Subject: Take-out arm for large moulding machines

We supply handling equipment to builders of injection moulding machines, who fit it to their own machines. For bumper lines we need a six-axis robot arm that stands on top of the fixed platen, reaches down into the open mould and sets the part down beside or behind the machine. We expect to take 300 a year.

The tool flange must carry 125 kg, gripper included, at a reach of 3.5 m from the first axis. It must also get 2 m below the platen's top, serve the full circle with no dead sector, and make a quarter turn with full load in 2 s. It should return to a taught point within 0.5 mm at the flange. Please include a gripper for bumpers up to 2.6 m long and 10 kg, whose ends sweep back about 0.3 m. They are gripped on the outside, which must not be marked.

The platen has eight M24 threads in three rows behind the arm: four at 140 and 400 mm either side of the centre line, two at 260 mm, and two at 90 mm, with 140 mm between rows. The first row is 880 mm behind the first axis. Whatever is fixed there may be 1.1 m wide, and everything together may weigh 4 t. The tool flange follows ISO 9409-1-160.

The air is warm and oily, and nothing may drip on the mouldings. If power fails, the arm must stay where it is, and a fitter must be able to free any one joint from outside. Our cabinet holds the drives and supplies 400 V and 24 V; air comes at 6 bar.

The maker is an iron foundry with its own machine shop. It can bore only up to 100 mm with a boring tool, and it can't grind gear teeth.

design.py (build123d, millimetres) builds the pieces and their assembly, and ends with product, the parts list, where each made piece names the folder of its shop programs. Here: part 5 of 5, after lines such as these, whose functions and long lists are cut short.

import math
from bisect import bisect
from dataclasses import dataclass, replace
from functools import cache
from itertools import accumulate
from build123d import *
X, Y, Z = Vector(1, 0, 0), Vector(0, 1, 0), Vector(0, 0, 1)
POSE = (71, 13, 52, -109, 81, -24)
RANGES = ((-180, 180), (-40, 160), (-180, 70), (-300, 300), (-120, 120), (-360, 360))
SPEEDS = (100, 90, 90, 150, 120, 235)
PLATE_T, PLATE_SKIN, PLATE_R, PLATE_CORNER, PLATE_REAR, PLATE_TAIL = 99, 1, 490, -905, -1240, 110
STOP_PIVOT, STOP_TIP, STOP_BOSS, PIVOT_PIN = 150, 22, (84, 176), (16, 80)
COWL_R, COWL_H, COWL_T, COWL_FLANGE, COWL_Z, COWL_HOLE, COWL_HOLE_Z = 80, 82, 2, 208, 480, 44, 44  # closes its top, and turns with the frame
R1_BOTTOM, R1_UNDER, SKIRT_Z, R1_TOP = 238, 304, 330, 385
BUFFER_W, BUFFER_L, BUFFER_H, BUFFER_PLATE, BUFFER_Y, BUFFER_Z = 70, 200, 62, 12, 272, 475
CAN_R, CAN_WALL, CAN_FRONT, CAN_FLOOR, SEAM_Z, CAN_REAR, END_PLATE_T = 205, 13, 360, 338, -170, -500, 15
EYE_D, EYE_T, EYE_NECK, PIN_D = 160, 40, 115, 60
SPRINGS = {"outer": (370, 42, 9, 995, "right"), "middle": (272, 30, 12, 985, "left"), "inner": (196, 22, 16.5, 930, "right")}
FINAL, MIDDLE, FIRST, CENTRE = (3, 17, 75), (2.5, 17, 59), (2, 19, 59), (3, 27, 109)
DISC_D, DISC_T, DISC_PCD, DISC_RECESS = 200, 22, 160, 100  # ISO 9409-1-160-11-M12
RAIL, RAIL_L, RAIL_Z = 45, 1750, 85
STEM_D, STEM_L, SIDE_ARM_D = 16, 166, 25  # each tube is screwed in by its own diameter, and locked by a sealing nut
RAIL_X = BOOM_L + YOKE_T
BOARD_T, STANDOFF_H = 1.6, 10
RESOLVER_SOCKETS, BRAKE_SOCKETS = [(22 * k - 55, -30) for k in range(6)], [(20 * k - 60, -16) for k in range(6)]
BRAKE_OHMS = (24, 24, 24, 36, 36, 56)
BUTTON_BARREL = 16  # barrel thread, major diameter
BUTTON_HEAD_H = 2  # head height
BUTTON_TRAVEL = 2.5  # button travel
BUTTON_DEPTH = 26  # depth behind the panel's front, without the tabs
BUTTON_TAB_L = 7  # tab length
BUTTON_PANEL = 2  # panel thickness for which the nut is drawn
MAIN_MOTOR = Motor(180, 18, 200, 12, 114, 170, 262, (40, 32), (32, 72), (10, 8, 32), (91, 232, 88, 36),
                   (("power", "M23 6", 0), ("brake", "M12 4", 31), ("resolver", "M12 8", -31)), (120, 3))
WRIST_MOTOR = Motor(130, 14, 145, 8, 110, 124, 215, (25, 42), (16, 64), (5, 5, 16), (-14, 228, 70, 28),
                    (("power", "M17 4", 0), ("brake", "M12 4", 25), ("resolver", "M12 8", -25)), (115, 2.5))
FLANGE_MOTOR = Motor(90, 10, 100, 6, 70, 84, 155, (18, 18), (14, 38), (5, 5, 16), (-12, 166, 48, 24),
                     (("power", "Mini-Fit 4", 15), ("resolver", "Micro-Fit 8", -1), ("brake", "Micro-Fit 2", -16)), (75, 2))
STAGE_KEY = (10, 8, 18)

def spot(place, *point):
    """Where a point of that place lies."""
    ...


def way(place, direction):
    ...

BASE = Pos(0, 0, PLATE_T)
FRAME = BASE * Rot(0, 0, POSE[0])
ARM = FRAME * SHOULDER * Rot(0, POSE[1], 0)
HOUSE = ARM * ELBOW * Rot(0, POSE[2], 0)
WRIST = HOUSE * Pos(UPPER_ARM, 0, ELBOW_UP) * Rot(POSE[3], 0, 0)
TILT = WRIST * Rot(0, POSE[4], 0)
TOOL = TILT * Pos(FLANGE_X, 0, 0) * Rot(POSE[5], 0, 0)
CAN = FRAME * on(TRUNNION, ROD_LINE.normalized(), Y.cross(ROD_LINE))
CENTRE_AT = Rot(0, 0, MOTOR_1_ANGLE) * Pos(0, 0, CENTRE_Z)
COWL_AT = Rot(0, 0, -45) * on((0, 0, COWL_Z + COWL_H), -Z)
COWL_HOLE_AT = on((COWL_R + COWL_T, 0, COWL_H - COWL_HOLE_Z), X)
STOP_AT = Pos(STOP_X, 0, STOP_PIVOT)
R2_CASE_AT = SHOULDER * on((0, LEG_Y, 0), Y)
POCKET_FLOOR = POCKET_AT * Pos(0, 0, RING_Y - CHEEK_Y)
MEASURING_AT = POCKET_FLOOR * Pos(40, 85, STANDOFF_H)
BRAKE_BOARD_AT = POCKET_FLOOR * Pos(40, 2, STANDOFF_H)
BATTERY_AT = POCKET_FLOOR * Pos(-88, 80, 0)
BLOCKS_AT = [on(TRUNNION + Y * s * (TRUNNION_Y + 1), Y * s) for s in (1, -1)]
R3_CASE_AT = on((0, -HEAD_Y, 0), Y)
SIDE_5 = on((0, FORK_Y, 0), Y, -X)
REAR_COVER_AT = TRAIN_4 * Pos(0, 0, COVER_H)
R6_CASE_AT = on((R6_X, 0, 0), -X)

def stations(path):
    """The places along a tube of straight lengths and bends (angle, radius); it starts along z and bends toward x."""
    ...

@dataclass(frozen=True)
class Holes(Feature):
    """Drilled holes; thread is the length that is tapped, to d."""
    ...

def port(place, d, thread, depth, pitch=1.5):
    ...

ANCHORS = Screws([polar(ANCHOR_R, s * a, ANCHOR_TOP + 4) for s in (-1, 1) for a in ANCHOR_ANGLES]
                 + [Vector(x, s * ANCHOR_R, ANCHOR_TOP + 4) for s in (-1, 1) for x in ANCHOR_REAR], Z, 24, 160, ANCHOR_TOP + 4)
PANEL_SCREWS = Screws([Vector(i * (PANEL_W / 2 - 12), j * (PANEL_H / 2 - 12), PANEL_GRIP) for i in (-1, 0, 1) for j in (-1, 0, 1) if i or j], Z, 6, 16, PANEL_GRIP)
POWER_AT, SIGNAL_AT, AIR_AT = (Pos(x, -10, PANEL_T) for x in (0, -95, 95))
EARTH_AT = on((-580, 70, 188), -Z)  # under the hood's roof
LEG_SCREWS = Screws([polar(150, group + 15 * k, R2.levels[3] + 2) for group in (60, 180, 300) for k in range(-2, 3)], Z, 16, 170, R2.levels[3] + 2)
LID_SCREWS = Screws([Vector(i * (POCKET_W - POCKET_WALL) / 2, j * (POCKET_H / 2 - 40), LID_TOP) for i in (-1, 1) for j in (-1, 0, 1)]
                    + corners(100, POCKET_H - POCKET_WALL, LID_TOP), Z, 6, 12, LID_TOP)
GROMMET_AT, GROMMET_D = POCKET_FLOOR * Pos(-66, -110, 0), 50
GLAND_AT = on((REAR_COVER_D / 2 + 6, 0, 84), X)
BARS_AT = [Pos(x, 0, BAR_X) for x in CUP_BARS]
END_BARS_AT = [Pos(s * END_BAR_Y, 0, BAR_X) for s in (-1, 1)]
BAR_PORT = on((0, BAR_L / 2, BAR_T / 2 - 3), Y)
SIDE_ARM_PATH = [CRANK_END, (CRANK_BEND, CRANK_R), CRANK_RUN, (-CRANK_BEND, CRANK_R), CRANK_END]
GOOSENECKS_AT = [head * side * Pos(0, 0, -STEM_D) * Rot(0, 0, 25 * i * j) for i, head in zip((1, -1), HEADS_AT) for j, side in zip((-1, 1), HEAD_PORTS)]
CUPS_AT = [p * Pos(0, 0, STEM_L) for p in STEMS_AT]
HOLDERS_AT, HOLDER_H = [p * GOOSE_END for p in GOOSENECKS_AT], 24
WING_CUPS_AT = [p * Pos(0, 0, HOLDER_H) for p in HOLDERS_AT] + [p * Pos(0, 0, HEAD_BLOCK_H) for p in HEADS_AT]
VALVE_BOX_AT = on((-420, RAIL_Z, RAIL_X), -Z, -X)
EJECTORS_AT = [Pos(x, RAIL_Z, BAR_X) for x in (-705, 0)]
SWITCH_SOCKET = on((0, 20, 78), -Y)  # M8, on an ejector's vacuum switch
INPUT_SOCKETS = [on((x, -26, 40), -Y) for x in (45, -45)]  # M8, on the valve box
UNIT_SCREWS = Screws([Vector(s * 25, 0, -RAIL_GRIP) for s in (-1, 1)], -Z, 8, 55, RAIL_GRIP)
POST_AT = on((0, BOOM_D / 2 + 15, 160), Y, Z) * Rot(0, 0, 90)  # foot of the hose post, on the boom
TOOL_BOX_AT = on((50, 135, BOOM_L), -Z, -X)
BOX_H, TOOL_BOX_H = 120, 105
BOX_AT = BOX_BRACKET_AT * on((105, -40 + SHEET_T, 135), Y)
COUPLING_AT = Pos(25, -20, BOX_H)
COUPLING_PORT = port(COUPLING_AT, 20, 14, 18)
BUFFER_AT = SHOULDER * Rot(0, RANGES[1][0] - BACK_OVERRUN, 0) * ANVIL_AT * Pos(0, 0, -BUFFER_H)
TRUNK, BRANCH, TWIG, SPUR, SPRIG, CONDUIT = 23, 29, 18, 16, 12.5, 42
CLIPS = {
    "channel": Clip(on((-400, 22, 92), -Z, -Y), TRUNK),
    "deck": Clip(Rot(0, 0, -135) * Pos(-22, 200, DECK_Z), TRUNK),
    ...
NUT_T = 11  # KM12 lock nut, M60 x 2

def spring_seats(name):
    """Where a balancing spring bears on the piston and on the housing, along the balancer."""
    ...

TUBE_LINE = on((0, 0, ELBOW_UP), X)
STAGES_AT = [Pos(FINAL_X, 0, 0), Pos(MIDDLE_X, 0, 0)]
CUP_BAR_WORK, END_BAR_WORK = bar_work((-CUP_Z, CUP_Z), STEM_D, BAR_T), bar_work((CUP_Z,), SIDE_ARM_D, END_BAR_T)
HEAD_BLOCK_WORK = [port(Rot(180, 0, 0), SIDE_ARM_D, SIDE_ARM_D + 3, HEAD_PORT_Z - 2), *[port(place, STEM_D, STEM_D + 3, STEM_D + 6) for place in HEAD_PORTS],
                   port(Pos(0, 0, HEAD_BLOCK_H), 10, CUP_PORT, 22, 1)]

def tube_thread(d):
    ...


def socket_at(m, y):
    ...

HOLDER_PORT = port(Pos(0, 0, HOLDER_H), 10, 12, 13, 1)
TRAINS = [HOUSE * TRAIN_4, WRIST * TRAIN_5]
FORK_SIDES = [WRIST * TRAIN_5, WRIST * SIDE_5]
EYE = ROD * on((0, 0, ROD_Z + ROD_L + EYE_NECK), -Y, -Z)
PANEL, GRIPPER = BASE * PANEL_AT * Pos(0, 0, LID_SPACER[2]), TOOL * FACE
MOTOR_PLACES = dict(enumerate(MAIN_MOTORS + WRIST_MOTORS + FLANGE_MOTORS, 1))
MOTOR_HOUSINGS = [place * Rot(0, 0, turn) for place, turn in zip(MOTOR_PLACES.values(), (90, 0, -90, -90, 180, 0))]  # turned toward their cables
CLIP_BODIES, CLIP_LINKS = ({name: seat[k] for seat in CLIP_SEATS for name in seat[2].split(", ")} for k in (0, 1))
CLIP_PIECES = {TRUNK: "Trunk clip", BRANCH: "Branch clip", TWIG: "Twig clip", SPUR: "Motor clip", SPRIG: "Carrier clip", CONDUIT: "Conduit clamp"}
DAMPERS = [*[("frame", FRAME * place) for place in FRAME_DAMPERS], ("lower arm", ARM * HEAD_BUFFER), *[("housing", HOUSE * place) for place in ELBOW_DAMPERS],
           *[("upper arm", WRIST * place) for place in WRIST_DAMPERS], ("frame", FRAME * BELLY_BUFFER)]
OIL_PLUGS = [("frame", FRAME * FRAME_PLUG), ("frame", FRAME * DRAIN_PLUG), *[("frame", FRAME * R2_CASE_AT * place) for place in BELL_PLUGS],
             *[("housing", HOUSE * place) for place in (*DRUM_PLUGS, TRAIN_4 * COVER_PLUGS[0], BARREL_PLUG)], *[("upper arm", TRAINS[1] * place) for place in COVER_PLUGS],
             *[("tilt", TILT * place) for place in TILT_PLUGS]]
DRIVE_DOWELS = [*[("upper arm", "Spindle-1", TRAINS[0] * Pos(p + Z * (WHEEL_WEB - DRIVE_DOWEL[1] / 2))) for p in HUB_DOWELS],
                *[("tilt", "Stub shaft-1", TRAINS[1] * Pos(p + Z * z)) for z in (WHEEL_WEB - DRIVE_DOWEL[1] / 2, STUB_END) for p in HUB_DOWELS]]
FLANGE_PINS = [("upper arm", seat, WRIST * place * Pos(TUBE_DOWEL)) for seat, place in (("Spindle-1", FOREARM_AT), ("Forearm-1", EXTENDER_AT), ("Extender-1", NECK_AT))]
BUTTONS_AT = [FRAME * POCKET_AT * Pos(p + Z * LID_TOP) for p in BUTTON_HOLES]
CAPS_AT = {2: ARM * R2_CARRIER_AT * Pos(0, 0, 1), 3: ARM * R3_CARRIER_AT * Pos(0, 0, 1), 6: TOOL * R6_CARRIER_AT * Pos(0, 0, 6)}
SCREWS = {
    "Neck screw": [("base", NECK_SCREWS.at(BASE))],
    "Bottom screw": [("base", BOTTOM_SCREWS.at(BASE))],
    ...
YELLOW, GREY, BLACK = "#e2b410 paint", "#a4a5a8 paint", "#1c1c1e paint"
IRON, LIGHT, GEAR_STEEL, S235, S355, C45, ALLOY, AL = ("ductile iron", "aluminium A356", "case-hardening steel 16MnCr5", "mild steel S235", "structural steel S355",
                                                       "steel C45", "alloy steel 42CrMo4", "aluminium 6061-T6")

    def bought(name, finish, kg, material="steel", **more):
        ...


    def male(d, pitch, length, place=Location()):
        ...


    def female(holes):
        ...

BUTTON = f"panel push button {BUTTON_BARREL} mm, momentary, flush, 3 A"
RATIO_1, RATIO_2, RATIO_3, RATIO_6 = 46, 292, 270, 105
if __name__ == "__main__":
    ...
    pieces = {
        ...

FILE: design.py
        "Release button cap": bought(BUTTON, "stainless steel", 0.002, "stainless steel 304"),
        "Button nut": bought(BUTTON, "nickel", 0.002, "nickel brass", threads=female(port(Pos(0, 0, -BUTTON_PANEL), BUTTON_BARREL, 3, 3, 1))),
        "Anchor bolt": {"bought": f"ISO4017 M24x{ANCHORS.length}", "finish": "blackened steel"},
        "Anchor washer": {"bought": "ISO7089 M24", "finish": "blackened steel"},
        "Eye stud": {"bought": "ROD M24x75"},  # class 10.9
        "Lock nut": bought("bearing lock nut KM12, M60 x 2", "bright steel", 0.17, threads=female(Holes([Vector()], Z, PIN_D, NUT_T, NUT_T, 2))),
        "Main key": bought("parallel key DIN6885 A {} x {} x {}, steel C45".format(*MAIN_MOTOR.key), "bright steel", 0.019, C45),
        "Small key": bought("parallel key DIN6885 A {} x {} x {}, steel C45".format(*WRIST_MOTOR.key), "bright steel", 0.003, C45),
        "Stage key": bought("parallel key DIN6885 A {} x {} x {}, steel C45".format(*STAGE_KEY), "bright steel", 0.01, C45),
        "Dowel": {"bought": "ISO2338 8x20"},
        "Seam dowel": {"bought": "ISO2338 12x24"},
        "Damper": bought("polyurethane stop damper on a steel plate, 56 x 60 x 28", "black rubber", 0.25),
        "Rear buffer": bought(f"polyurethane buffer rail {BUFFER_W} x {BUFFER_H - BUFFER_PLATE}, 95 Shore A, on a steel plate, {BUFFER_L} long", "black rubber", 1.9),
        "Oil plug": bought("oil plug M16x1.5 with captive seal", "zinc steel", 0.04, threads=male(16, 1.5, 12)),
        "Power socket": bought("heavy-duty modular panel connector, size 24B, IP65 with flange seal, 500 V: three modules of 4 x 40 A, three of 6 x 16 A, and earth", "grey paint", 0.35, "aluminium"),
        "Signal socket": bought("M23 panel connector, 12 poles, IP67 with O-ring, M25x1.5", "nickel", 0.07, "brass", threads=male(25, 1.5, 14)),
        "Air inlet": bought("bulkhead push-in union for 10 mm hose, with O-ring, M20x1.5", "nickel", 0.05, "brass", threads=male(20, 1.5, 14)),
        "Cable gland": bought("cable gland M25x1.5, long body, for 16 mm", "nickel", 0.06, "brass", threads=male(25, 1.5, 9)),
        "Hose fitting": bought("push-in fitting for 8 mm hose, M16x1.5", "nickel", 0.03, "brass", threads=male(16, 1.5, 9)),
        "Standoff": bought("brass standoff M3 x 10, male and female", "brass", 0.002, "brass", threads=male(3, 0.5, 6) + female(Holes([Z * STANDOFF_H], Z, 3, 7, 7))),
        "Battery": bought("primary backup battery pack 7.2 V 3.6 Ah, fused, with lead", "black plastic", 0.11, "ABS"),
        "Junction box": bought("junction box IP67 with air port and signal sockets", "#2c2c30 paint", 1.6, "aluminium", threads=female(COUPLING_PORT)),
        "Tool box": bought("tool connection box IP67 with air and signal sockets", "#9a9a96 paint", 1.5, "aluminium"),
        "Air coupling": bought("quick air coupling for 10 mm hose, M20x1.5", "#8f2a22 paint", 0.14, "aluminium", threads=male(20, 1.5, 12)),
        "Valve box": bought("valve terminal 24 V 4 W, two 3/2 valves, and fieldbus node with two M8 inputs", "#dcdcdc paint", 2.2, "aluminium", threads=female(UNIT_SCREWS.tapped)),
        "Ejector": bought("vacuum ejector with silencer and 24 V PNP vacuum switch on an M8 socket, three outlets", "#2c2f8e paint", 0.8, "aluminium", threads=female(UNIT_SCREWS.tapped)),
        "Small cup": bought("bellows suction cup 32 mm, silicone, M10x1 male", "#d2441c rubber", 0.02, "silicone", threads=male(10, 1, 10)),
        "Cup holder": bought("suction cup holder, M10x1 male and female", BLACK, 0.05, "aluminium", threads=male(10, 1, 10) + female(HOLDER_PORT)),
        "Large cup": bought("bellows suction cup 60 mm, silicone, M10x1 male", "#e2701a rubber", 0.04, "silicone", threads=male(10, 1, 10)),
        **{name: bought(f"rubber-lined cable clamp for {d} mm, M6", "zinc steel", d / 1200) for d, name in CLIP_PIECES.items() if d != CONDUIT},
        "Conduit clamp": bought(f"conduit clamp for {CONDUIT} mm, M6", BLACK, 0.13, "aluminium"),
    }
    ends = {"Cup stem": [Rot(180, 0, 0)], "Gooseneck": [Rot(180, 0, 0)], "Side arm": [Rot(180, 0, 0), stations(SIDE_ARM_PATH)[-1]]}
    for name, places in ends.items():
        d = SIDE_ARM_D if name == "Side arm" else STEM_D
        pieces[name]["threads"] = [thread for place in places for thread in male(d, 1.5, tube_thread(d), place)]
    for name, work in (("Cup bar", CUP_BAR_WORK), ("End bar", END_BAR_WORK), ("Head block", HEAD_BLOCK_WORK)):
        pieces[name]["threads"] = [thread for holes in work if holes.thread for thread in female(holes)]
    for name in ("Skirt", "Bell", "Hub", "Block", "Seam", "End", "Centre cover", "Elbow", "Gear cover", "Side cover", "Tube", "Wrist", "Main motor", "Rear cover", "Head"):
        pieces[f"{name} screw"]["finish"] = "#b88f0c paint"  # painted with the robot

    # ------------------------------------------------------------ bodies

    def each(name, first, last=0):
        """Copies 1 to first of a piece, or first to last."""
        return [f"{name}-{k}" for k in (range(first, last + 1) if last else range(1, first + 1))]

    def named(names, number=1):
        return [f"{name}-{number}" for name in names.split(", ")]

    def screw_set(name, index):
        counts = [0, *accumulate(len(s.points) for _, s in SCREWS[name])]
        return each(name, counts[index] + 1, counts[index + 1])

    def clip_copy(name):
        return f"{CLIP_PIECES[CLIPS[name].d]}-{[n for n, c in CLIPS.items() if c.d == CLIPS[name].d].index(name) + 1}"

    MOTORS = {1: ("Main", 1), 2: ("Main", 2), 3: ("Main", 3), 4: ("Wrist", 1), 5: ("Wrist", 2), 6: ("Flange", 1)}
    KEYS = dict(zip(MOTORS, each("Main key", 3) + each("Small key", 3)))
    PINIONS = dict(zip(MOTORS, ["Base pinion-1", "Reducer 2 input gear-1", "Reducer 3 input gear-1", "Motor pinion-1", "Motor pinion-2", "Reducer 6 input gear-1"]))
    CAPS = dict(zip(CAPS_AT, [*each("Main sealing cap", 2), "Flange sealing cap-1"]))

    def of_motor(axis, part):
        return f"{MOTORS[axis][0]} {part}-{MOTORS[axis][1]}"

    def gear_cups(axis, cover=False):
        """The outer rings, with their rollers, in the floor or the cover of a gear case."""
        return [f"Gear bearing outer ring-{4 * (axis - 4) + k + cover}" for k in (1, 3)]

    def fixed(*axes):
        return [of_motor(axis, part) for axis in axes for part in ("motor", "stator", "brake", "resolver", "O-ring")]

    bodies = {
        "base": ["Adapter plate-1", "Base-1"],
        "stop pin": ["Stop pin-1"],
        "frame": [*named("Frame, Reducer 1 case, Reducer 1 seal, Reducer 1 O-ring, Tube seal, Board gasket, Board cover, Measuring board, Brake board, Battery, Reducer 2 case, "
                         "Reducer 2 O-ring, Motor bell, Arm shaft, Arm bearing inner ring, Cable grommet, Tube cowl, Cowl grommet, Rear buffer"), *each("Cover spacer", len(LID_SCREWS.points)),
                  *fixed(1, 2), *each("Standoff", 8), *each("Trunnion block", 2), *each("Bush", 2), *each("Release button", 6), *each("Button nut", 6)],
        **{f"button {axis}": [f"Release button cap-{axis}"] for axis in MOTORS},
        "lower arm": [*named("Lower arm, Reducer 2 carrier, Reducer 3 carrier, Arm bearing outer ring, Balancer pin, Lock nut, Eye bearing inner ring"),
                      *each("Leg O-ring", len(LEG_SCREWS.points)), *each("Main sealing cap", 2)],
        "balancer": [*named("Balancer housing, Balancer barrel, End plate, Centre cover, Rod guide, Rod wiper, Outer spring, Middle spring, Inner spring"), *each("Trunnion pin", 2), *each("Bush", 3, 4),
                     *each("Seam dowel", 2)],
        "rod": named("Pull rod, Piston, Eye stud, Rod eye, Eye bearing outer ring"),
        "housing": [*named("Arm housing, Reducer 3 case, Reducer 3 O-ring, Motor plate, Arm gear cover, Rear gasket, Rear cover, Cable gland, Wrist bearing outer ring, Nose bearing outer ring, "
                           "Nose seal, Sleeve seal, Top bracket, Box bracket, Junction box, Air coupling, Hose rail"),
                    *fixed(3, 4), *each("Gear bearing outer ring", 4), *each("Dowel", 2)],
        "upper arm": [*named("Spindle, Forearm, Extender, Friction washer, Wrist housing, Wrist gear cover, Side gasket, Side cover, Output wheel, Preload ring, Cable sleeve, "
                             "Wrist bearing inner ring, Nose bearing inner ring, Shim, Bearing cover, Grease seal"),
                      *fixed(5), *each("Gear bearing outer ring", 5, 8), *each("Wrist bearing outer ring", 2, 3), *each("Tilt seal", 2), *each("Dowel", 3, 4)],
        "tilt": [*named("Tilt housing, Tilt gasket, Tilt cap, Cable post, Reducer 6 case, Reducer 6 O-ring"), *fixed(6), *each("Stub shaft", 2), *each("Wrist bearing inner ring", 2, 3), "Output wheel-2",
                 *each("Shim", 2, 3)],
        "tool": [*named("Turning disc, Reducer 6 carrier, Disc dowel, Tool dowel, Boom, Hose post, Yoke plate, Valve box"), *each("Gripper rail", 2), *each("Cup bar", 4), *each("End bar", 2),
                 *each("Hose fitting", 6), *each("Cup stem", 8), *each("Side arm", 2), *each("Head block", 2), *each("Gooseneck", 4), *each("Small cup", 8), *each("Large cup", 6),
                 *each("Cup holder", 4), *each("Ejector", 2), "Tool box-1", "Flange sealing cap-1", *each("Stem nut", 12), *each("Side arm nut", 4), *each("Rail washer", 14), *each("Bar washer", 12)],
        "centre wheel": named("Centre wheel, Reducer 1 centre gear"),
        **{f"rotor {axis}": [of_motor(axis, "rotor"), KEYS[axis], PINIONS[axis]] for axis in MOTORS},
    }
    # Each gear shaft of axes 4 and 5: its pinion shaft, wheel, key and the number of its first bearing
    STAGES = {f"{shaft.lower()} {axis}": (f"{shaft}-{n}", f"{wheel}-{n}", f"Stage key-{2 * n - 1 + k}", 4 * n - 3 + 2 * k)
              for n, axis in ((1, 4), (2, 5)) for k, (shaft, wheel) in enumerate((("Final shaft", "Middle wheel"), ("Middle shaft", "First wheel")))}
    for name, (shaft, wheel, key, first) in STAGES.items():
        bodies[name] = [shaft, wheel, key, *each("Gear bearing inner ring", first, first + 1)]
    for name, sets in SCREWS.items():
        for index, (body, _) in enumerate(sets):
            bodies[body] += screw_set(name, index)
    for name, rows in (("Damper", DAMPERS), ("Oil plug", OIL_PLUGS), ("Drive dowel", DRIVE_DOWELS), ("Flange pin", FLANGE_PINS)):
        for k, (body, *_) in enumerate(rows, 1):
            bodies[body].append(f"{name}-{k}")
    for name, body in CLIP_BODIES.items():
        bodies[body].append(clip_copy(name))

    pressed = {
        "Adapter plate-1": each("Guide sleeve", 2),
        "Base-1": ["Stop pivot-1"],
        "Reducer 1 case-1": ["Reducer 1 seal-1"],
        "Frame-1": ["Tube seal-1", "Cable grommet-1"],
        "Tube cowl-1": ["Cowl grommet-1"],
        **{f"Reducer {axis} carrier-1": [cap] for axis, cap in CAPS.items()},
        "Lower arm-1": named("Arm bearing outer ring, Balancer pin"),
        "Balancer pin-1": ["Eye bearing inner ring-1"],
        "Rod eye-1": ["Eye bearing outer ring-1"],
        "Balancer housing-1": each("Trunnion pin", 2) + each("Seam dowel", 2),
        "Trunnion block-1": ["Bush-1"],
        "Trunnion block-2": ["Bush-2"],
        "Rod guide-1": [*each("Bush", 3, 4), "Rod wiper-1"],
        "Arm housing-1": [*named("Wrist bearing outer ring, Nose bearing outer ring, Nose seal"), *each("Dowel", 2), *gear_cups(4)],
        "Arm gear cover-1": ["Sleeve seal-1", *gear_cups(4, cover=True)],
        "Wrist gear cover-1": gear_cups(5, cover=True),
        "Bearing cover-1": ["Grease seal-1"],
        "Spindle-1": named("Wrist bearing inner ring, Nose bearing inner ring, Cable sleeve"),
        "Wrist housing-1": [*each("Wrist bearing outer ring", 2, 3), *each("Tilt seal", 2), *each("Dowel", 3, 4), *gear_cups(5)],
        "Stub shaft-1": ["Wrist bearing inner ring-2"],
        "Stub shaft-2": ["Wrist bearing inner ring-3", "Cable post-1"],
        "Turning disc-1": named("Tool dowel, Disc dowel"),
        # The gears are warmed and shrunk on over their keys, so no force goes through a motor
        **{of_motor(axis, "rotor"): [PINIONS[axis]] for axis in MOTORS},
        **{shaft: [wheel, *each("Gear bearing inner ring", first, first + 1)] for shaft, wheel, _, first in STAGES.values()},
    }
    sealed = [named("Arm gear cover, Arm housing"), named("Motor plate, Arm housing"), named("Wrist gear cover, Wrist housing"), named("Bearing cover, Wrist housing"),
              named("Tube cowl, Frame"), *[[stub, "Tilt housing-1"] for stub in each("Stub shaft", 2)]]
    bonded = [named("Stop pad, Base")]
    for name, rows in (("Drive dowel", DRIVE_DOWELS), ("Flange pin", FLANGE_PINS)):
        for k, (_, seat, _) in enumerate(rows, 1):
            pressed.setdefault(seat, []).append(f"{name}-{k}")

    # ------------------------------------------------------------ joints and drives

    def hinge(name, carrier, place, axis=Z, moves=None, **more):
        return {"name": name, "type": "hinge", "on": carrier, "moves": moves or name, "at": place.position, "axis": way(place, axis), **more}

    LINKS = ["base", "frame", "lower arm", "housing", "upper arm", "tilt", "tool"]
    AXES = [(FRAME * Pos(0, 0, R1_UNDER), Z), (ARM, Y), (HOUSE, Y), (HOUSE * TUBE_LINE, Z), (TILT, Y), (TOOL, X)]
    joints = [
        *[hinge(f"axis {k + 1}", LINKS[k], *AXES[k], LINKS[k + 1], range=[end - POSE[k] for end in RANGES[k]]) for k in range(6)],
        hinge("stop pin", "base", BASE * STOP_AT, X, range=[-STOP_TIP, STOP_TIP], holds_by=["Stop pad-1", "Stop pin-1"]),
        hinge("balancer", "frame", CAN, Y, range=[-8, 15]),
        {"name": "rod", "type": "slide", "on": "balancer", "moves": "rod", "at": spot(CAN, Z * CAN_FRONT), "axis": way(CAN, Z), "range": [-12, 270]},
        *[{**hinge(f"button {axis}", "frame", place * Pos(0, 0, BUTTON_HEAD_H), -Z, range=[0, BUTTON_TRAVEL]), "type": "slide"} for axis, place in zip(MOTORS, BUTTONS_AT)],
        hinge("centre wheel", "frame", FRAME * CENTRE_AT),
        *[hinge(f"rotor {axis}", carrier, MOTOR_PLACES[axis]) for axis, carrier in zip(MOTORS, ("frame", "frame", "housing", "housing", "upper arm", "tilt"))],
        *[hinge(f"{shaft} {axis}", carrier, train * stage) for axis, carrier, train in zip((4, 5), ("housing", "upper arm"), TRAINS)
          for shaft, stage in zip(("final shaft", "middle shaft"), STAGES_AT)],
    ]

    def step_up(stage):
        return stage[2] / stage[1]

    def couple(follows, drive, ratio, *between, **more):
        return {"follows": follows, "drive": drive, "ratio": ratio, "between": between, **more}

    couples = [
        couple("centre wheel", "axis 1", -RATIO_1, "Reducer 1 centre gear-1", "Reducer 1 carrier-1", unit=True),
        couple("rotor 1", "centre wheel", -step_up(CENTRE), "Base pinion-1", "Centre wheel-1"),
        *[couple(f"rotor {axis}", f"axis {axis}", ratio, PINIONS[axis], f"Reducer {axis} carrier-1", unit=True) for axis, ratio in ((2, RATIO_2), (3, -RATIO_3), (6, -RATIO_6))],
    ]
    for n, axis in ((1, 4), (2, 5)):
        couples += [couple(f"final shaft {axis}", f"axis {axis}", step_up(FINAL), f"Final shaft-{n}", f"Output wheel-{n}"),
                    couple(f"middle shaft {axis}", f"final shaft {axis}", -step_up(MIDDLE), f"Middle shaft-{n}", f"Middle wheel-{n}"),
                    couple(f"rotor {axis}", f"middle shaft {axis}", step_up(FIRST), f"Motor pinion-{n}", f"First wheel-{n}")]

    # Motor torque x ratio x efficiency (0.82 in a reducer, 0.94 in a spur train), and no more than the reducer's own rating.
    # With 125 kg on the flange the balancer leaves axis 2 up to 6.4 kN m in front, and 7.4 kN m folded right back: 17 A at the standing motor, 21 A to lift.
    TORQUES = ((4850, 12000), (7650, 21500), (5390, 13400), (715, 2000), (715, 2000), (385, 1000))
    drives = [{"joint": f"axis {axis}", "by": [of_motor(axis, "stator"), of_motor(axis, "rotor")], "rated": rated, "peak": peak, "speed": speed, "brake": True}
              for axis, (rated, peak), speed in zip(MOTORS, TORQUES, SPEEDS)]

    # ------------------------------------------------------------ order of assembly

    def put(names, place=None, direction=Z, travel=300):
        step = {"put": [names] if isinstance(names, str) else names}
        return step if place is None else {**step, "from": way(place, direction), "travel": travel}

    def screw(name, *indices):
        sets = indices or (0,)
        s = SCREWS[name][sets[0]][1]
        return {"put": [copy for index in sets for copy in screw_set(name, index)], "from": s.out, "travel": s.length + 5}

    def screw_round(name, index=0):
        """Screws between two flanges come in from the sides, half of them from each."""
        s = SCREWS[name][index][1]
        middle = sum(s.points, Vector()) / len(s.points)
        side = (s.points[0] - middle).normalized().rotate(Axis((0, 0, 0), s.out), 3)
        return [{"put": [copy for copy, p in zip(screw_set(name, index), s.points) if (p - middle).dot(side) * k > 0], "path": [s.out * (s.length + 2), side * 500 * k]} for k in (1, -1)]

    def washers(name, *indices):
        step = screw(name, *indices)
        return {**step, "put": [copy.replace("screw", "washer") for copy in step["put"]], "travel": 20}

    def fit_damper(number):
        return [put(f"Damper-{number}", DAMPERS[number - 1][1], Z, 40), screw("Damper screw", number - 1)]

    def fit_plugs(axis):
        return [put(f"Oil plug-{k}", OIL_PLUGS[k - 1][1]) for k in (2 * axis - 1, 2 * axis)]

    def rings(name, number=1):
        return [f"{name} outer ring-{number}", f"{name} inner ring-{number}"]

    def group(name, *steps):
        return {"group": name, "steps": steps}

    def fit_clip(name):
        return [put(clip_copy(name), CLIP_LINKS[name] * CLIPS[name].place, Z, 40), screw("Clip screw", list(CLIPS).index(name))]

    def motor_group(axis):
        place = MOTOR_PLACES[axis]
        return group(f"motor {axis}", put([of_motor(axis, part) for part in ("motor", "stator", "brake", "resolver", "rotor")]), put(of_motor(axis, "O-ring"), place, -Z, 90),
                     put(KEYS[axis], place, X, 100), put(PINIONS[axis], place, -Z, 60))

    def fit_motor(axis):
        return [put(f"@motor {axis}", MOTOR_PLACES[axis], Z, 450), screw(f"{MOTORS[axis][0]} motor screw", MOTORS[axis][1] - 1)]

    def shaft_groups(axis):
        train, out = TRAINS[axis - 4], []
        for name, side in ((f"final shaft {axis}", Z), (f"middle shaft {axis}", -Z)):
            shaft, wheel, key, first = STAGES[name]
            out.append(group(name, put(shaft), put(key, train, X, 40), put(wheel, train, side, 80),
                             put(f"Gear bearing inner ring-{first}", train, -Z, 40), put(f"Gear bearing inner ring-{first + 1}", train, Z, 40)))
        return out

    def fit_train(axis, wheel_screw, cover):
        train, n = TRAINS[axis - 4], axis - 3
        return [put(gear_cups(axis), train),
                put(f"Output wheel-{n}", train), put(each("Drive dowel", 2 * n - 1, 2 * n), train), screw(wheel_screw), *[put("Cable sleeve-1", train)] * (axis == 4),
                put(f"@middle shaft {axis}", train), put(f"@final shaft {axis}", train),
                put(each("Dowel", 2 * n - 1, 2 * n), train), put(cover, train), screw("Gear cover screw", n - 1), *fit_plugs(axis)]

    def reducer_group(axis, place):
        return group(f"reducer {axis}", put(named(f"Reducer {axis} case, Reducer {axis} carrier")), put(f"Reducer {axis} O-ring-1", place, Z, 80), put(CAPS[axis], place, -Z, 40),
                     *[put(each("Leg O-ring", len(LEG_SCREWS.points)), place, -Z, 20)] * (axis == 2))

    order = [
        *[motor_group(axis) for axis in MOTORS], *shaft_groups(4), *shaft_groups(5),
        reducer_group(2, FRAME * R2_CASE_AT), reducer_group(3, HOUSE * R3_CASE_AT), reducer_group(6, TILT * R6_CASE_AT),
        group("reducer 1", put(named("Reducer 1 case, Reducer 1 carrier, Reducer 1 centre gear")), put("Reducer 1 seal-1", BASE, -Z), put("Reducer 1 O-ring-1", BASE),
              put("Tube O-ring-1", BASE, -Z, 40), put("Centre wheel-1", BASE), screw("Centre screw")),
        group("panel", put("Connector plate-1"), put(named("Power socket, Signal socket, Air inlet"), PANEL), screw("Socket screw")),
        group("frame", put("Frame-1"), put("Tube seal-1", FRAME, -Z), *fit_damper(1), *fit_damper(2), *fit_damper(8), put("Cable grommet-1", FRAME, Y),
              *fit_clip("deck"), *fit_clip("cross"), *fit_clip("motor 1"), *fit_clip("motor 2"), *fit_clip("floor"), put(each("Standoff", 8), FRAME, Y),
              put(named("Measuring board, Brake board, Battery"), FRAME, Y), screw("Board screw"), screw("Battery screw")),
        group("lower arm", put("Lower arm-1"), put("Balancer pin-1", ARM, Y), put(rings("Arm bearing"), ARM, -Y), *fit_damper(3), *fit_clip("strap"), *fit_clip("arm")),
        group("rod guide", put("Rod guide-1"), put("Bush-3", CAN, -Z), put("Bush-4", CAN)),
        group("piston", put("Piston-1"), put("Pull rod-1", CAN), screw("Piston screw"), put("Eye stud-1", CAN)),
        group("eye", put("Rod eye-1"), put(rings("Eye bearing"), EYE)),
        # The springs go in up to 250 mm longer than drawn: a press closes the housing, and a hydraulic tool holds the piston until the eye is pinned
        group("balancer", put("Balancer housing-1"), put("Trunnion pin-1", CAN, Y), put("Trunnion pin-2", CAN, -Y), put("@rod guide", CAN), screw("Guide screw"),
              put(each("Seam dowel", 2), CAN, -Z), put("Outer spring-1", CAN, -Z, 600), put("Middle spring-1", CAN, -Z, 900), put("Inner spring-1", CAN, -Z, 900),
              put("@piston", CAN, -Z, 1000), put("Balancer barrel-1", CAN, -Z, 450), *screw_round("Seam screw"), put("End plate-1", CAN, -Z), screw("End screw"),
              put("Centre cover-1", CAN, -Z), screw("Centre cover screw"), put("Rod wiper-1", CAN), put("@eye", CAN)),
        *[group(f"block {n}", put(f"Trunnion block-{n}"), put(f"Bush-{n}", FRAME * place, -Z)) for n, place in zip((1, 2), BLOCKS_AT)],
        # A horseshoe plate fills the gap between the spindle's flange and the nose seal, presses the seal in flush as the spindle goes home, and is then drawn out sideways
        group("spindle", put("Spindle-1"), put("Nose seal-1", HOUSE, -X, 500), put(rings("Nose bearing"), HOUSE, -X, 500)),
        group("arm gear cover", put("Arm gear cover-1"), put(["Sleeve seal-1", *gear_cups(4, cover=True)], TRAINS[0], -Z)),
        group("wrist gear cover", put("Wrist gear cover-1"), put(gear_cups(5, cover=True), TRAINS[1], -Z)),
        group("board cover", put("Board cover-1"), *[put(named("Release button, Release button cap", axis), FRAME, Y) for axis in MOTORS], put(each("Button nut", 6), FRAME, -Y)),
        group("housing", put("Arm housing-1"), put("@spindle", HOUSE, X, 500), put(rings("Wrist bearing"), TRAINS[0]), put("Shim-1", TRAINS[0]), put("Preload ring-1", TRAINS[0]),
              *fit_train(4, "Roll screw", "@arm gear cover"),
              put("Motor plate-1", HOUSE, -Y), screw("Motor plate screw"), put("@reducer 3", HOUSE, -Y), screw("Elbow screw"), *fit_motor(3), *fit_motor(4),
              *fit_plugs(3), *fit_clip("drum"), *fit_clip("wing"), *fit_damper(4), *fit_damper(5)),
        group("rear cover", put("Rear cover-1"), put("Cable gland-1", TRAINS[0], X)),
        group("tilt", put("Tilt housing-1"), put("@reducer 6", TILT, X), screw("Tilt screw"), *fit_motor(6),
              put("Turning disc-1", GRIPPER), put("Disc dowel-1", GRIPPER), screw("Disc screw"), put("Tool dowel-1", GRIPPER), *fit_plugs(6)),
        group("bearing cover", put("Bearing cover-1"), put("Grease seal-1", FORK_SIDES[1], -Z)),
        # Each stub shaft takes its shim and its bearing's cone on the bench press, standing on its collar; the cups are pressed into the fork by themselves
        *[group(f"stub {n}", put(f"Stub shaft-{n}"), put(f"Shim-{n + 1}", side, -Z, 60), put(f"Wrist bearing inner ring-{n + 1}", side, -Z, 60)) for n, side in zip((1, 2), FORK_SIDES)],
        group("wrist", put("Wrist housing-1"), *fit_damper(6), *fit_damper(7),
              put("Tilt seal-1", FORK_SIDES[0]), put("Tilt seal-2", FORK_SIDES[1]), put("Wrist bearing outer ring-2", FORK_SIDES[0]),
              put("Wrist bearing outer ring-3", FORK_SIDES[1]), put("@tilt", TILT, X),
              put("@stub 1", FORK_SIDES[0]), put("@stub 2", FORK_SIDES[1]), screw("Stub screw"), put(each("Drive dowel", 5, 6), FORK_SIDES[0]),
              put("@bearing cover", FORK_SIDES[1]), screw("Bearing cover screw"), put("Cable post-1", FORK_SIDES[1]), *fit_clip("carrier"),
              *fit_train(5, "Bend screw", "@wrist gear cover"), *fit_motor(5), *fit_clip("wrist")),
        group("upper arm", put("@housing"), put("Flange pin-1", HOUSE, X), put("Forearm-1", HOUSE, X), *screw_round("Tube screw"),
              put("Flange pin-2", HOUSE, X), put("Extender-1", HOUSE, X), *screw_round("Tube screw", 1),
              put("Flange pin-3", HOUSE, X), put("Friction washer-1", HOUSE, X), put("@wrist", HOUSE, X), *screw_round("Wrist screw")),
        group("gripper", put("Boom-1"), put("Yoke plate-1", GRIPPER), screw("Yoke screw"), put(each("Gripper rail", 2), GRIPPER), washers("Rail screw"), screw("Rail screw"),
              put(each("Cup bar", 4) + each("End bar", 2) + each("Ejector", 2), GRIPPER), washers("Bar screw", *range(6)), screw("Bar screw", *range(6)),
              washers("Rail screw", 2, 3), put(screw_set("Rail screw", 2), GRIPPER, -Z), {"put": screw_set("Rail screw", 3), "path": [way(GRIPPER, -Z * 70), way(GRIPPER, Y * 400)]},
              put(["Valve box-1", "Tool box-1"], GRIPPER, Y), washers("Rail screw", 1), screw("Rail screw", 1), screw("Box screw", 1),
              put(each("Hose fitting", 6), GRIPPER, Y), put(each("Stem nut", 8) + each("Side arm nut", 2), GRIPPER), put(each("Cup stem", 8) + each("Side arm", 2), GRIPPER),
              put(each("Side arm nut", 3, 4), GRIPPER), put(each("Small cup", 8) + each("Head block", 2), GRIPPER),
              *[put(copy, GRIPPER * place) for k, place in enumerate(GOOSENECKS_AT) for copy in (f"Stem nut-{k + 9}", f"Gooseneck-{k + 1}")],
              *[put(f"Cup holder-{k + 1}", GRIPPER * place, Z, 30) for k, place in enumerate(HOLDERS_AT)],
              *[put(f"Large cup-{k + 1}", GRIPPER * place, Z, 30) for k, place in enumerate(WING_CUPS_AT)]),
        # The robot, from the base out. Under the balancer, motor 1 is changed with the arm leaned back: it is lifted 30 mm and tipped 10 degrees outward.
        put("Base-1"), put("Stop pad-1", BASE), put("Stop pin-1", BASE), put("Stop pivot-1", BASE, -X, 400), screw("Blanking screw"),
        put("Cable tube-1", BASE), put("@reducer 1", BASE), screw("Neck screw"), *fit_clip("channel"), screw("Earth screw"),
        put("Panel gasket-1", PANEL), put(each("Panel spacer", len(PANEL_SCREWS.points)), PANEL), put("@panel", PANEL), screw("Panel screw"),
        put("@frame", BASE), *screw_round("Skirt screw"), *fit_plugs(1), *fit_motor(1),
        put("@lower arm", ARM, Z, 700), put("@reducer 2", FRAME, Y), put("Arm shaft-1", FRAME, -Y), screw("Hub screw"),
        screw("Leg screw"), put("Motor bell-1", FRAME, Y), screw("Bell screw"), *fit_plugs(2), *fit_motor(2),
        put("@upper arm", HOUSE, Y, 900), screw("Head screw"),
        put("Box bracket-1", HOUSE, -Z, 60), screw("Bracket screw", 1), put("Junction box-1", HOUSE, Y, 400), screw("Box screw"), put("Air coupling-1", HOUSE, X),
        put("Top bracket-1", HOUSE), screw("Bracket screw"), put("Hose rail-1", HOUSE, -Y), screw("Hose rail screw"), *fit_clip("top"), *fit_clip("rail up"), *fit_clip("rail down"),
        # The harness goes in: it is drawn through the loose cowl, the loose rear cover and the arm, and clamped and plugged in the open wrist
        group("cowl", put("Tube cowl-1"), put("Cowl grommet-1", FRAME * COWL_AT, X, 30)), put("@cowl", FRAME, Z, 40), screw("Cowl screw"),
        {"put": ["@balancer"], "path": [way(CAN, -Y * 52), way(CAN, -Z * 1100)]}, put("@block 1", FRAME, Y), put("@block 2", FRAME, -Y), screw("Block screw", 0, 1),
        put("Lock nut-1", FRAME, -Y, 450), *[{"put": what, "path": [way(FRAME * BUFFER_AT, Z * 100), way(FRAME, -Y * 600)]} for what in (["Rear buffer-1"], screw_set("Buffer screw", 0))],
        # covers
        put("Rear gasket-1", TRAINS[0], Z, 40), put("@rear cover", TRAINS[0], Z, 40), screw("Rear cover screw"),
        put("Tilt gasket-1", TILT, -X), put("Tilt cap-1", TILT, -X), screw("Tilt cap screw"),
        put("Side gasket-1", FORK_SIDES[1]), put("Side cover-1", FORK_SIDES[1]), screw("Side cover screw"),
        put("Board gasket-1", FRAME, Y), put(each("Cover spacer", len(LID_SCREWS.points)), FRAME, Y), put("@board cover", FRAME, Y), screw("Board cover screw"),
        put("Bottom cover-1", BASE, -Z, 40), screw("Bottom screw"),
        # on site
        group("adapter", put("Adapter plate-1"), put(each("Guide sleeve", 2), BASE)), put("@adapter", BASE, -Z, 40), put(each("Anchor washer", len(ANCHORS.points)), BASE, Z, 30),
        put(each("Anchor bolt", len(ANCHORS.points)), BASE, Z, 165), put("@gripper", GRIPPER), *screw_round("Boom screw"),
        group("post", put("Hose post-1"), *fit_clip("post")), put("@post", GRIPPER * POST_AT, Z, 300), screw("Bracket screw", 2),
    ]

    # ------------------------------------------------------------ wiring
    #
    # The drives, contactors and the two-channel stop circuit are in the cabinet. A stop cuts the drives, and each channel opens one pole of +24VB, the brakes' own supply:
    # no part in the robot can keep a brake open. SENSE tells the cabinet while any brake is live.
    # Rails: six drive outputs of 400 V, whose overload trips are set to the amps below, +24VB (4.8 A) and +24VM (3 A, floating, live only by the service key) at the power socket;
    #        +24V (0.2 A) and +24VT (0.3 A) at the signal socket; 7.2 V from the battery to the measuring board's turn counter; air at 6 bar.
    #        Without power, a 24 V service battery takes the cabinet's place at the power socket and feeds +24VM alone.
    # Motors 1 to 6: their drive, from the power socket, which earths each: by single cores through axis 1, and from the deck on by a screened four-core cable.
    #        The base has an earth wire of its own, from the socket's frame.
    # Brakes 1 to 6: a diode and a fuse on the brake board, by a two-core cable; a flush button in the board cover puts +24VM on each while it is held.
    # Resolvers and thermistors: the measuring board, by a screened eight-core cable with a plug of its own.
    # Valves: the fieldbus node in the valve box, through the junction box and the hose pack. Vacuum switches: an input of that node each, by a three-core M8 cable.

    def end(copy, by, place, direction=Z, **more):
        return {"on": copy, "by": by, "at": place.position, "out": way(place, direction), **more}

    def held(*names):
        return {name: {"by": clip_copy(name), "at": spot(place, CLIPS[name].centre), "along": way(place, Y)} for name in names for place in [CLIP_LINKS[name] * CLIPS[name].place]}

    def breakout(link, at, along):
        return {"at": spot(link, *at), "along": way(link, Vector(along).normalized())}

    def beside(name, distance, rise=0):
        return breakout(CLIP_LINKS[name] * CLIPS[name].place, CLIPS[name].centre + Y * distance + Z * rise, Y)

    def led(link, *points):
        return [spot(link, *p) for p in points]

    def cable(kind, start, stop, nets, colours, amps, first=1, second=1):
        """Cores on successive pins at both ends."""
        cores = zip(nets.split(), colours.split(), amps)
        return {"kind": kind, "from": start, "to": stop, "cores": [[net, str(first + k), str(second + k), colour, a] for k, (net, colour, a) in enumerate(cores)]}

    def hose(d, start, stop):
        return {"kind": f"PU hose {d}x{d - 2}, {'black' if d > 8 else 'grey'}", "d": d, "from": start, "to": stop}

    PAIRS = "white brown green yellow grey pink blue red"
    # mm2, and the amps that give each axis its rated torque. The 4 mm2 ETFE cable bears 30 A, and no work cycle holds all axes at their rating.
    MOTOR_CABLES = {1: (4, 22), 2: (4, 22), 3: (4, 17), 4: (1, 6), 5: (1, 6), 6: (0.75, 4)}
    TOOL_BUS = ("+24VT 0VT CANH CANL", "red black white blue", (0.3, 0.3, 0.03, 0.03))

    def motor_ends(axis):
        m = {"Main": MAIN_MOTOR, "Wrist": WRIST_MOTOR, "Flange": FLANGE_MOTOR}[MOTORS[axis][0]]
        return {f"{takes} {axis}": end(of_motor(axis, "motor"), plug, place, row=way(place, X), fitted_in_place=axis > 4)
                for takes, plug, y in m.sockets for place in [MOTOR_HOUSINGS[axis - 1] * socket_at(m, y)]}

    def motor_cables(axis):
        mm2, amps = MOTOR_CABLES[axis]
        return [cable(f"4x{mm2} screened ETFE robot cable", "jackets", f"power {axis}", f"U{axis} V{axis} W{axis} PE", "brown black grey green-yellow", (amps, amps, amps, 0), 4 * axis - 3),
                cable("2x0.5 robot cable", f"b{axis}", f"brake {axis}", f"BRAKE{axis} 0VB", "red blue", [24 / BRAKE_OHMS[axis - 1]] * 2),
                cable("8x0.14 screened robot cable", f"r{axis}", f"resolver {axis}", f"EXC{(axis + 2) // 3} GND SIN{axis} REF COS{axis} REF PTC{axis} GND", PAIRS, [0.03] * 8)]

    def single_cores(jacketed, mm2):
        """A cable's cores, from where its jacket ends on the deck down to the power socket."""
        return [[net, f"power.{pin}", f"jackets.{pin}", f"{mm2} mm2 ETFE flex 600 V {colour}", amps] for net, pin, _, colour, amps in jacketed["cores"]]

    def to_board(name, length, place, x, y):
        """From the breakout in the pocket up to a socket of a board."""
        return ["boards", length, spot(FRAME * place, x - 28, y - 12, 62), name]

    def tied(*via):
        return {"via": via, "cover": "ties"}

    TAILS = {1: (131, 155, 155), 2: (81, 115, 115), 3: (119, 120, 165), 4: (89, 105, 105), 5: (79, 100, 95), 6: (72, 76, 79)}  # from the breakout at a motor to each of its plugs
    BOX = HOUSE * BOX_AT
    BRAKE_SUPPLY = cable("3x1 ETFE robot cable", "jackets", "release", "+24VB 0VB SENSE", "red blue white", (4.8, 4.8, 0.01), 25, 2)

    COIL_5 = [(120, -65, 17), (65, -70, 20), (5, -65, 23), (-45, -45, 27), (-80, 0, 30), (-85, 55, 33), (-50, 100, 37), (5, 105, 40), (50, 70, 43)]
    robot_harness = {
        "name": "Robot", "after": "Junction box-1",
        "ends": {"power": end("Power socket-1", "heavy-duty 31", PANEL * POWER_AT * Pos(0, 0, -14), -Z, amps=40, mm2=6, row=way(PANEL, X)),
                 "signal": end("Signal socket-1", "solder", PANEL * SIGNAL_AT * Pos(0, 0, -14), -Z, pitch=2),
                 "earth": end("Earth screw-1", "ring M6", BASE * EARTH_AT, -X, row=-Z),
                 "air": end("Air inlet-1", "fitting", PANEL * AIR_AT * Pos(0, 0, -14), -Z),
                 "jackets": {"by": "strip", "body": "frame", **beside("deck", 25, 1)},
                 "bus": {"board": "Measuring board-1", "ref": "J1"},
                 "release": {"board": "Brake board-1", "ref": "J1"},
                 **{f"r{axis}": {"board": "Measuring board-1", "ref": f"J{axis + 1}", "keyed": "numbered sleeves"} for axis in MOTORS},
                 **{f"b{axis}": {"board": "Brake board-1", "ref": f"J{axis + 1}", "keyed": "numbered sleeves"} for axis in MOTORS},
                 **{name: plug for axis in MOTORS for name, plug in motor_ends(axis).items()},
                 "box bus": end("Junction box-1", "M12 4", BOX * Pos(55, -52.5, 40), -Y),
                 "box air": end("Junction box-1", "fitting", BOX * Pos(15, -52.5, 40), -Y)},
        "holds": {**held("channel", "deck", "cross", "motor 1", "motor 2", "floor", "strap", "arm", "drum", "wing", "wrist", "carrier"),
                  "gland": {"by": "Cable gland-1", "at": spot(HOUSE * REAR_COVER_AT * GLAND_AT, Z * 8), "along": way(TRAINS[0], X), "after": "@rear cover"},
                  "grommet": {"by": "Cable grommet-1", "at": spot(FRAME * GROMMET_AT, Z * -14), "along": way(FRAME, Y)},
                  "cowl": {"by": "Cowl grommet-1", "at": spot(FRAME * COWL_AT * COWL_HOLE_AT, -Z * COWL_T), "along": way(FRAME * COWL_AT, X), "after": "@cowl"},
                  "root": beside("channel", 45),
                  "fork": breakout(FRAME, (190, -182, 494), (1, -0.6, 0)),
                  "left": beside("cross", 60),
                  "motors": breakout(FRAME, (150, 135, 492), -X),
                  "boards": breakout(FRAME, (248, 322, 590), (-0.25, 0.4, 1)),
                  "elbow": beside("drum", -60),
                  "m1": breakout(FRAME, (-300, 80, 630), Z),
                  "m2": breakout(FRAME, (365, 592, 626), X),
                  "m3": breakout(HOUSE, (-75, 133, -235), X),
                  "m4": breakout(HOUSE, (62, 285, 25), (0.3, 0.17, 1)),
                  "m5": breakout(WRIST, (-195, 135, 10), (-1, 0, -0.2)),
                  "m6": breakout(TILT, (-42, 52, 0), -X)},
        "runs": [["power", 190, "root", 45, "channel"], ["signal", 270, "root"], ["air", 270, "root"], ["power", 150, "earth"],
                 # Axis 1 twists the 0.4 m that stand in the tube by 450 degrees a metre. There the power lines are loose single cores, which bear 1100 or more, in a copper braid
                 # that carries their screens on; the four other cables are thin enough to bear it in their jackets. The bundle fills a tenth of the tube.
                 {"via": ["channel", 1010, *led(BASE, (-230, 0, 60), (-100, 0, 58), (0, 0, 130), (5, -5, 240), (-20, 20, 440), (10, -10, 515)), "cowl", 130, "deck"], "cover": "braid"},
                 tied("deck", 25, "jackets", 39, "fork", 166, "floor"),
                 tied("fork", 255, *led(FRAME, (260, -175, 512), (292, -110, 500)), "cross", 60, "left", 192, *led(FRAME, (235, 122, 492)), "motors"),
                 tied("left", 215, *led(FRAME, (262, 160, 520)), "grommet", 120, *led(FRAME, (253, 290, 542)), "boards"),
                 ["motors", 385, *led(FRAME, (30, 100, 498), (-41, 88, 499), (-100, 40, 497)), "motor 1", 225, *led(FRAME, (-275, 40, 530)), "m1"],
                 ["motors", 300, *led(FRAME, (55, 160, 520), (20, 230, 520)), "motor 2", 520, *led(FRAME, (45, 420, 500), (230, 555, 595)), "m2"],
                 to_board("bus", 275, MEASURING_AT, 62, 24), to_board("release", 200, BRAKE_BOARD_AT, 64, -10),
                 *[to_board(f"r{axis}", 145 + 13 * axis, MEASURING_AT, *at) for axis, at in zip(MOTORS, RESOLVER_SOCKETS)],
                 *[to_board(f"b{axis}", 70 + 18 * axis, BRAKE_BOARD_AT, *at) for axis, at in zip(MOTORS, BRAKE_SOCKETS)],
                 ["floor", 815, *led(FRAME, (520, -205, 525), (650, -205, 660)), "strap"],
                 tied("strap", 750, *led(ARM, (66, -215, 300), (40, -195, 620), (22, -165, 800)), "arm"),
                 ["arm", 810, *led(ARM, (30, -140, 990), (-60, -105, 1045), (-210, -150, 1085), (-275, -185, 1195), (-232, -148, 1310)), "drum"],
                 ["drum", 60, "elbow", 230, *led(HOUSE, (-155, 105, -165)), "m3"],
                 ["elbow", 480, *led(HOUSE, (-140, 180, -118), (-30, 265, -85)), "m4"],
                 ["elbow", 585, *led(HOUSE, (-130, 140, -170), (30, 190, -250), (170, 165, -235)), "box bus"],
                 ["elbow", 630, *led(HOUSE, (-135, 120, -190), (0, 160, -280), (160, 125, -230)), "box air"],
                 {"via": ["elbow", 620, *led(HOUSE, (-135, 140, -122), (-20, 205, -110), (35, 232, -35), (-30, 246, 30)), "wing", 390,
                          *led(HOUSE, (-270, 252, 40), (-345, 250, 105), (-354, 195, 162)), "gland"], "cover": "braid"},
                 ["gland", 1940, *led(HOUSE, (-340, 28, 195), (-280, 0, 200), (-150, 0, 200), (200, 0, 200)),
                  *led(WRIST, (-650, 0, 0), (-470, 12, -25), (-395, 45, -52), (-366, 100, -58), (-325, 140, -62), (-270, 135, -62)), "wrist"],
                 ["wrist", 295, *led(WRIST, (-150, 146, -50), (-128, 150, -10), (-150, 142, 18)), "m5"],
                 # Motor 6's cables wind on and off round axis 5 in one open turn, between a clamp on the wrist housing and one on the stub shaft; beyond that they lie still
                 {"via": ["wrist", 625, *led(WRIST * SIDE_5, *COIL_5), "carrier", 200, *led(TILT * SIDE_5, (-32, -26, 36), (-12, 0, 5), (-4, 4, -45)), "m6"], "cover": "braid"},
                 *[[f"m{axis}", length, name] for axis, lengths in TAILS.items() for name, length in zip(motor_ends(axis), lengths)]],
        "wires": [["PE", "power.31", "earth.1", "6 mm2 green-yellow"], *single_cores(BRAKE_SUPPLY, 1),
                  *[core for axis in MOTORS for core in single_cores(motor_cables(axis)[0], MOTOR_CABLES[axis][0])]],
        "cables": [*[c for axis in MOTORS for c in motor_cables(axis)], BRAKE_SUPPLY,
                   cable("2x0.5 ETFE robot cable", "power", "release", "0VB +24VM", "blue brown", (3, 3), 29, 5),
                   cable("2x0.25 ETFE robot cable", "signal", "bus", "+24V GND", "red blue", (0.2, 0.2)),
                   cable("4x0.14 screened ETFE robot cable", "signal", "bus", "TXP TXN RXP RXN", PAIRS, [0.05] * 4, 3, 3),
                   cable("4x0.14 screened ETFE robot cable", "signal", "box bus", *TOOL_BUS, 7), hose(10, "air", "box air")],
    }
    battery_lead = {
        "name": "Battery lead", "after": "Battery-1",
        "ends": {"cell": end("Battery-1", "lead", FRAME * BATTERY_AT * Pos(0, 28, 24)), "board": {"board": "Measuring board-1", "ref": "J8"}},
        "runs": [["cell", 110, "board"]],
        "wires": [["VBAT", "cell.1", "board.1", "AWG22 red", 0.05], ["GND", "cell.2", "board.2", "AWG22 black", 0.05]],
    }
    button_leads = {
        "name": "Button leads", "after": "Junction box-1",
        "ends": {"board": {"board": "Brake board-1", "ref": "J8"},
                 **{f"button {axis}": end(f"Release button-{axis}", "solder", place * Pos(0, 0, -BUTTON_DEPTH - BUTTON_TAB_L), -Z, pitch=8, row=way(place, X))
                    for axis, place in zip(MOTORS, BUTTONS_AT)}},
        "holds": {"fan": breakout(FRAME * POCKET_FLOOR, (70, -85, 40), (-0.5, -1, 0))},
        "runs": [{"via": ["board", 220, *led(FRAME * POCKET_FLOOR, (105, 10, 85), (112, -40, 85)), "fan"], "cover": "sleeve"}, *[["fan", 85, f"button {axis}"] for axis in MOTORS]],
        "wires": [wire for axis in MOTORS for wire in (["+24VM", f"board.{axis}", f"button {axis}.1", "AWG22 brown", 1],
                                                       [f"FEED{axis}", f"board.{axis + 6}", f"button {axis}.2", "AWG22 white", 1])],
    }
    TOOL_BOX, VALVES = GRIPPER * TOOL_BOX_AT, GRIPPER * VALVE_BOX_AT
    hose_pack = {
        "name": "Hose pack",
        "ends": {"air": end("Air coupling-1", "fitting", BOX * COUPLING_AT * Pos(0, 0, 130)), "bus": end("Junction box-1", "M12 4", BOX * Pos(-15, -20, BOX_H)),
                 "tool air": end("Tool box-1", "fitting", TOOL_BOX * Pos(-15, 25, TOOL_BOX_H)), "tool bus": end("Tool box-1", "M12 4", TOOL_BOX * Pos(-15, -20, TOOL_BOX_H))},
        "holds": {**held("rail up", "top", "rail down", "post"), "start": breakout(BOX * COUPLING_AT, (0, 0, 170), Z)},
        "runs": [["air", 40, "start"], ["bus", 140, "start"], ["post", 175, "tool air"], ["post", 195, "tool bus"],
                 {"via": ["start", 1120, *led(HOUSE, (650, 160, -70), (930, 150, -10), (1000, 0, 10), (890, -140, 100)), "rail up", 665,
                          *led(HOUSE, (450, -172, 190), (290, -150, 310)), "top", 1350,
                          *led(HOUSE, (150, -160, 520), (122, -185, 620), (140, -140, 730), (235, -50, 745), (350, -30, 620), (520, -110, 370)), "rail down", 2360,
                          *led(Location(), (530, 1350, 1050), (440, 1380, 700), (505, 1300, 445), (635, 1200, 350), (770, 1090, 370), (845, 1030, 480), (840, 1060, 700),
                               (830, 1250, 805)), "post"], "cover": "conduit 32"}],
        "cables": [hose(10, "air", "tool air"), cable("4x0.34 screened robot cable", "bus", "tool bus", *TOOL_BUS)],
    }
    valve_cable = {
        "name": "Valve cable",
        "ends": {"box": end("Tool box-1", "M12 4", TOOL_BOX * Pos(82.5, -10, 60), X), "node": end("Valve box-1", "M12 4", VALVES * Pos(-90, 60, 60), -X)},
        "runs": [["box", 228, "node"]],
        "cables": [cable("4x0.34 screened cable", "box", "node", *TOOL_BUS)],
    }

    def tool_hose(name, start, stop, length, points, ties=()):
        holds = {f"tie {k}": {"tie": "Gripper rail-2", "at": spot(GRIPPER, x, RAIL_Z + RAIL / 2 + 4, RAIL_X + z), "along": way(GRIPPER, X)} for k, (x, z) in enumerate(ties, 1)}
        run = ["a", length[0], *led(GRIPPER, *points), *[item for pair in zip(holds, length[1:]) for item in pair], "b"]
        return {"name": name, "ends": {"a": start, "b": stop}, "holds": holds, "runs": [run], "cables": [hose(8, "a", "b")]}

    def switch_cable(n, tie_x, lengths, *points):
        """From an ejector's vacuum switch along the inside of the rail to its input; the pins are those of IEC 61076-2-104."""
        tie = {"tie": "Gripper rail-2", "at": spot(GRIPPER, tie_x, RAIL_Z - RAIL / 2 - 2.2, RAIL_X + 34), "along": way(GRIPPER, X)}
        before, after = led(GRIPPER, *points)
        return {"name": f"Switch cable {n}", "holds": {"tie": tie}, "runs": [["switch", lengths[0], before, "tie", lengths[1], after, "input"]],
                "ends": {"switch": end(f"Ejector-{n}", "M8 3", GRIPPER * EJECTORS_AT[n - 1] * SWITCH_SOCKET), "input": end("Valve box-1", "M8 3", VALVES * INPUT_SOCKETS[n - 1], keyed="numbered sleeves")},
                "cables": [{"kind": "3x0.25 cable", "from": "switch", "to": "input",
                            "cores": [["+24VT", "1", "1", "brown", 0.03], ["0VT", "3", "3", "blue", 0.03], [f"VACUUM{n}", "4", "4", "black", 0.01]]}]}

    def ejector_port(n, side, y, z):
        return end(f"Ejector-{n}", "fitting", GRIPPER * EJECTORS_AT[n - 1] * Pos(40 * side, y, z), X * side)

    def bar_port(n):
        return end(f"Hose fitting-{n}", "fitting", GRIPPER * (BARS_AT + END_BARS_AT)[n - 1] * BAR_PORT * Pos(0, 0, 20))

    def valve_port(x):
        return end("Valve box-1", "fitting", GRIPPER * VALVE_BOX_AT * Pos(x, 147, 30), Y)

    harnesses = [
        robot_harness, battery_lead, button_leads, hose_pack, valve_cable,
        switch_cable(1, -620, (200, 270), (-685, 25, 450), (-490, -20, 355)), switch_cable(2, -205, (290, 280), (-45, 25, 455), (-350, -20, 355)),
        tool_hose("Feed hose", end("Tool box-1", "fitting", TOOL_BOX * Pos(82.5, 25, 60), X), end("Valve box-1", "fitting", VALVES * Pos(-90, 105, 60), -X), [306], []),
        tool_hose("Air hose 1", valve_port(60), ejector_port(1, 1, 95, 15), [280], [(-520, 280, 360), (-600, 215, 410)]),
        tool_hose("Air hose 2", valve_port(-60), ejector_port(2, -1, 95, 15), [395], [(-310, 280, 360), (-150, 200, 420)]),
        tool_hose("Vacuum hose 1", ejector_port(1, 1, 75, 35), bar_port(1), [150], [(-595, 180, 440)]),
        tool_hose("Vacuum hose 2", ejector_port(1, 1, 45, 55), bar_port(2), [470], [(-540, 140, 470), (-320, 185, 440)]),
        tool_hose("Vacuum hose 3", ejector_port(2, 1, 95, 15), bar_port(3), [265], [(215, 185, 430)]),
        tool_hose("Vacuum hose 4", ejector_port(2, 1, 70, 15), bar_port(4), [345, 225], [(170, 130, 412), (260, 114, 404)], [(370, 32)]),
        tool_hose("Vacuum hose 5", ejector_port(1, -1, 95, 15), bar_port(5), [145], [(-820, 180, 430)]),
        tool_hose("Vacuum hose 6", ejector_port(2, 1, 45, 15), bar_port(6), [180, 243, 243, 220], [], [(200, 10), (440, 10), (680, 10)]),
    ]

    def pose(*angles):
        return {f"axis {k + 1}": angle - POSE[k] for k, angle in enumerate(angles)}

    product = {
        "name": "Shelf-mounted six-axis robot, 125 kg, 3.5 m",
        "yearly": 300,
        "pieces": pieces,
        "bodies": bodies,
        "joins": [[part, seat, "press"] for seat, parts in pressed.items() for part in parts] + [[*pair, "glue"] for pair in (*sealed, *bonded)],
        "joints": joints,
        "loops": [{"between": ["rod", "lower arm"], "at": EYE.position, "axis": way(ARM, Y)}],
        "couples": couples,
        "followers": [{"joint": "stop pin", "between": ["Stop pin-1", "Frame-1"], "pushed": True}],
        "stops": [{"joint": "stop pin", "at": s * STOP_TIP, "between": ["Stop pin-1", "Base-1"]} for s in (-1, 1)],
        "springs": [{"copy": f"{name.capitalize()} spring-1", "from": ["balancer", spot(CAN, Z * spring_seats(name)[1])], "to": ["rod", spot(CAN, Z * spring_seats(name)[0])]}
                    for name in SPRINGS],
        "drives": drives,
        "tools": [{"on": "Turning disc-1", "at": TOOL.position, "payload_kg": 125}],
        "harnesses": harnesses,
        # Drive dowels are tight in both pieces: the iron piece is drilled and reamed through the ground holes of its hardened mate, and the two stay a pair
        "tolerances": {"together": [["Output wheel", "Spindle"], ["Stub shaft", "Tilt housing"]]},
        "order": order,
        "show": [{"move": pose(0, 35, 5, 0, -40, 0), "seconds": 1.5}, {"move": pose(0, 85, -25, 0, -60, 0), "seconds": 1.2}, {"move": pose(0, 35, 5, 0, -40, 0), "seconds": 1.2},
                 {"move": pose(-115, 55, -15, 0, 50, 90), "seconds": 1.6}, {"move": pose(*POSE), "seconds": 2}],
        "stands": False,
        "mounted": ["Adapter plate-1"],
        "edge": [1, 0, PLATE_R],  # the plate is bolted by its tail, and its nose overhangs the platen
        "spec": {"grams": 3430000, "mates": [["Turning disc-1", f"PCD {DISC_PCD}"]], "loads": [{"on": "Turning disc-1", "newtons": 1230, "way": [0, 0, -1], "at": TOOL.position}],
                 "flows": [{"of": "air", "bar": 1, "in": spot(GRIPPER * CUPS_AT[0], Z * 8), "out": spot(GRIPPER * BARS_AT[0] * BAR_PORT, Z * 15), "bore": 4}]},
    }
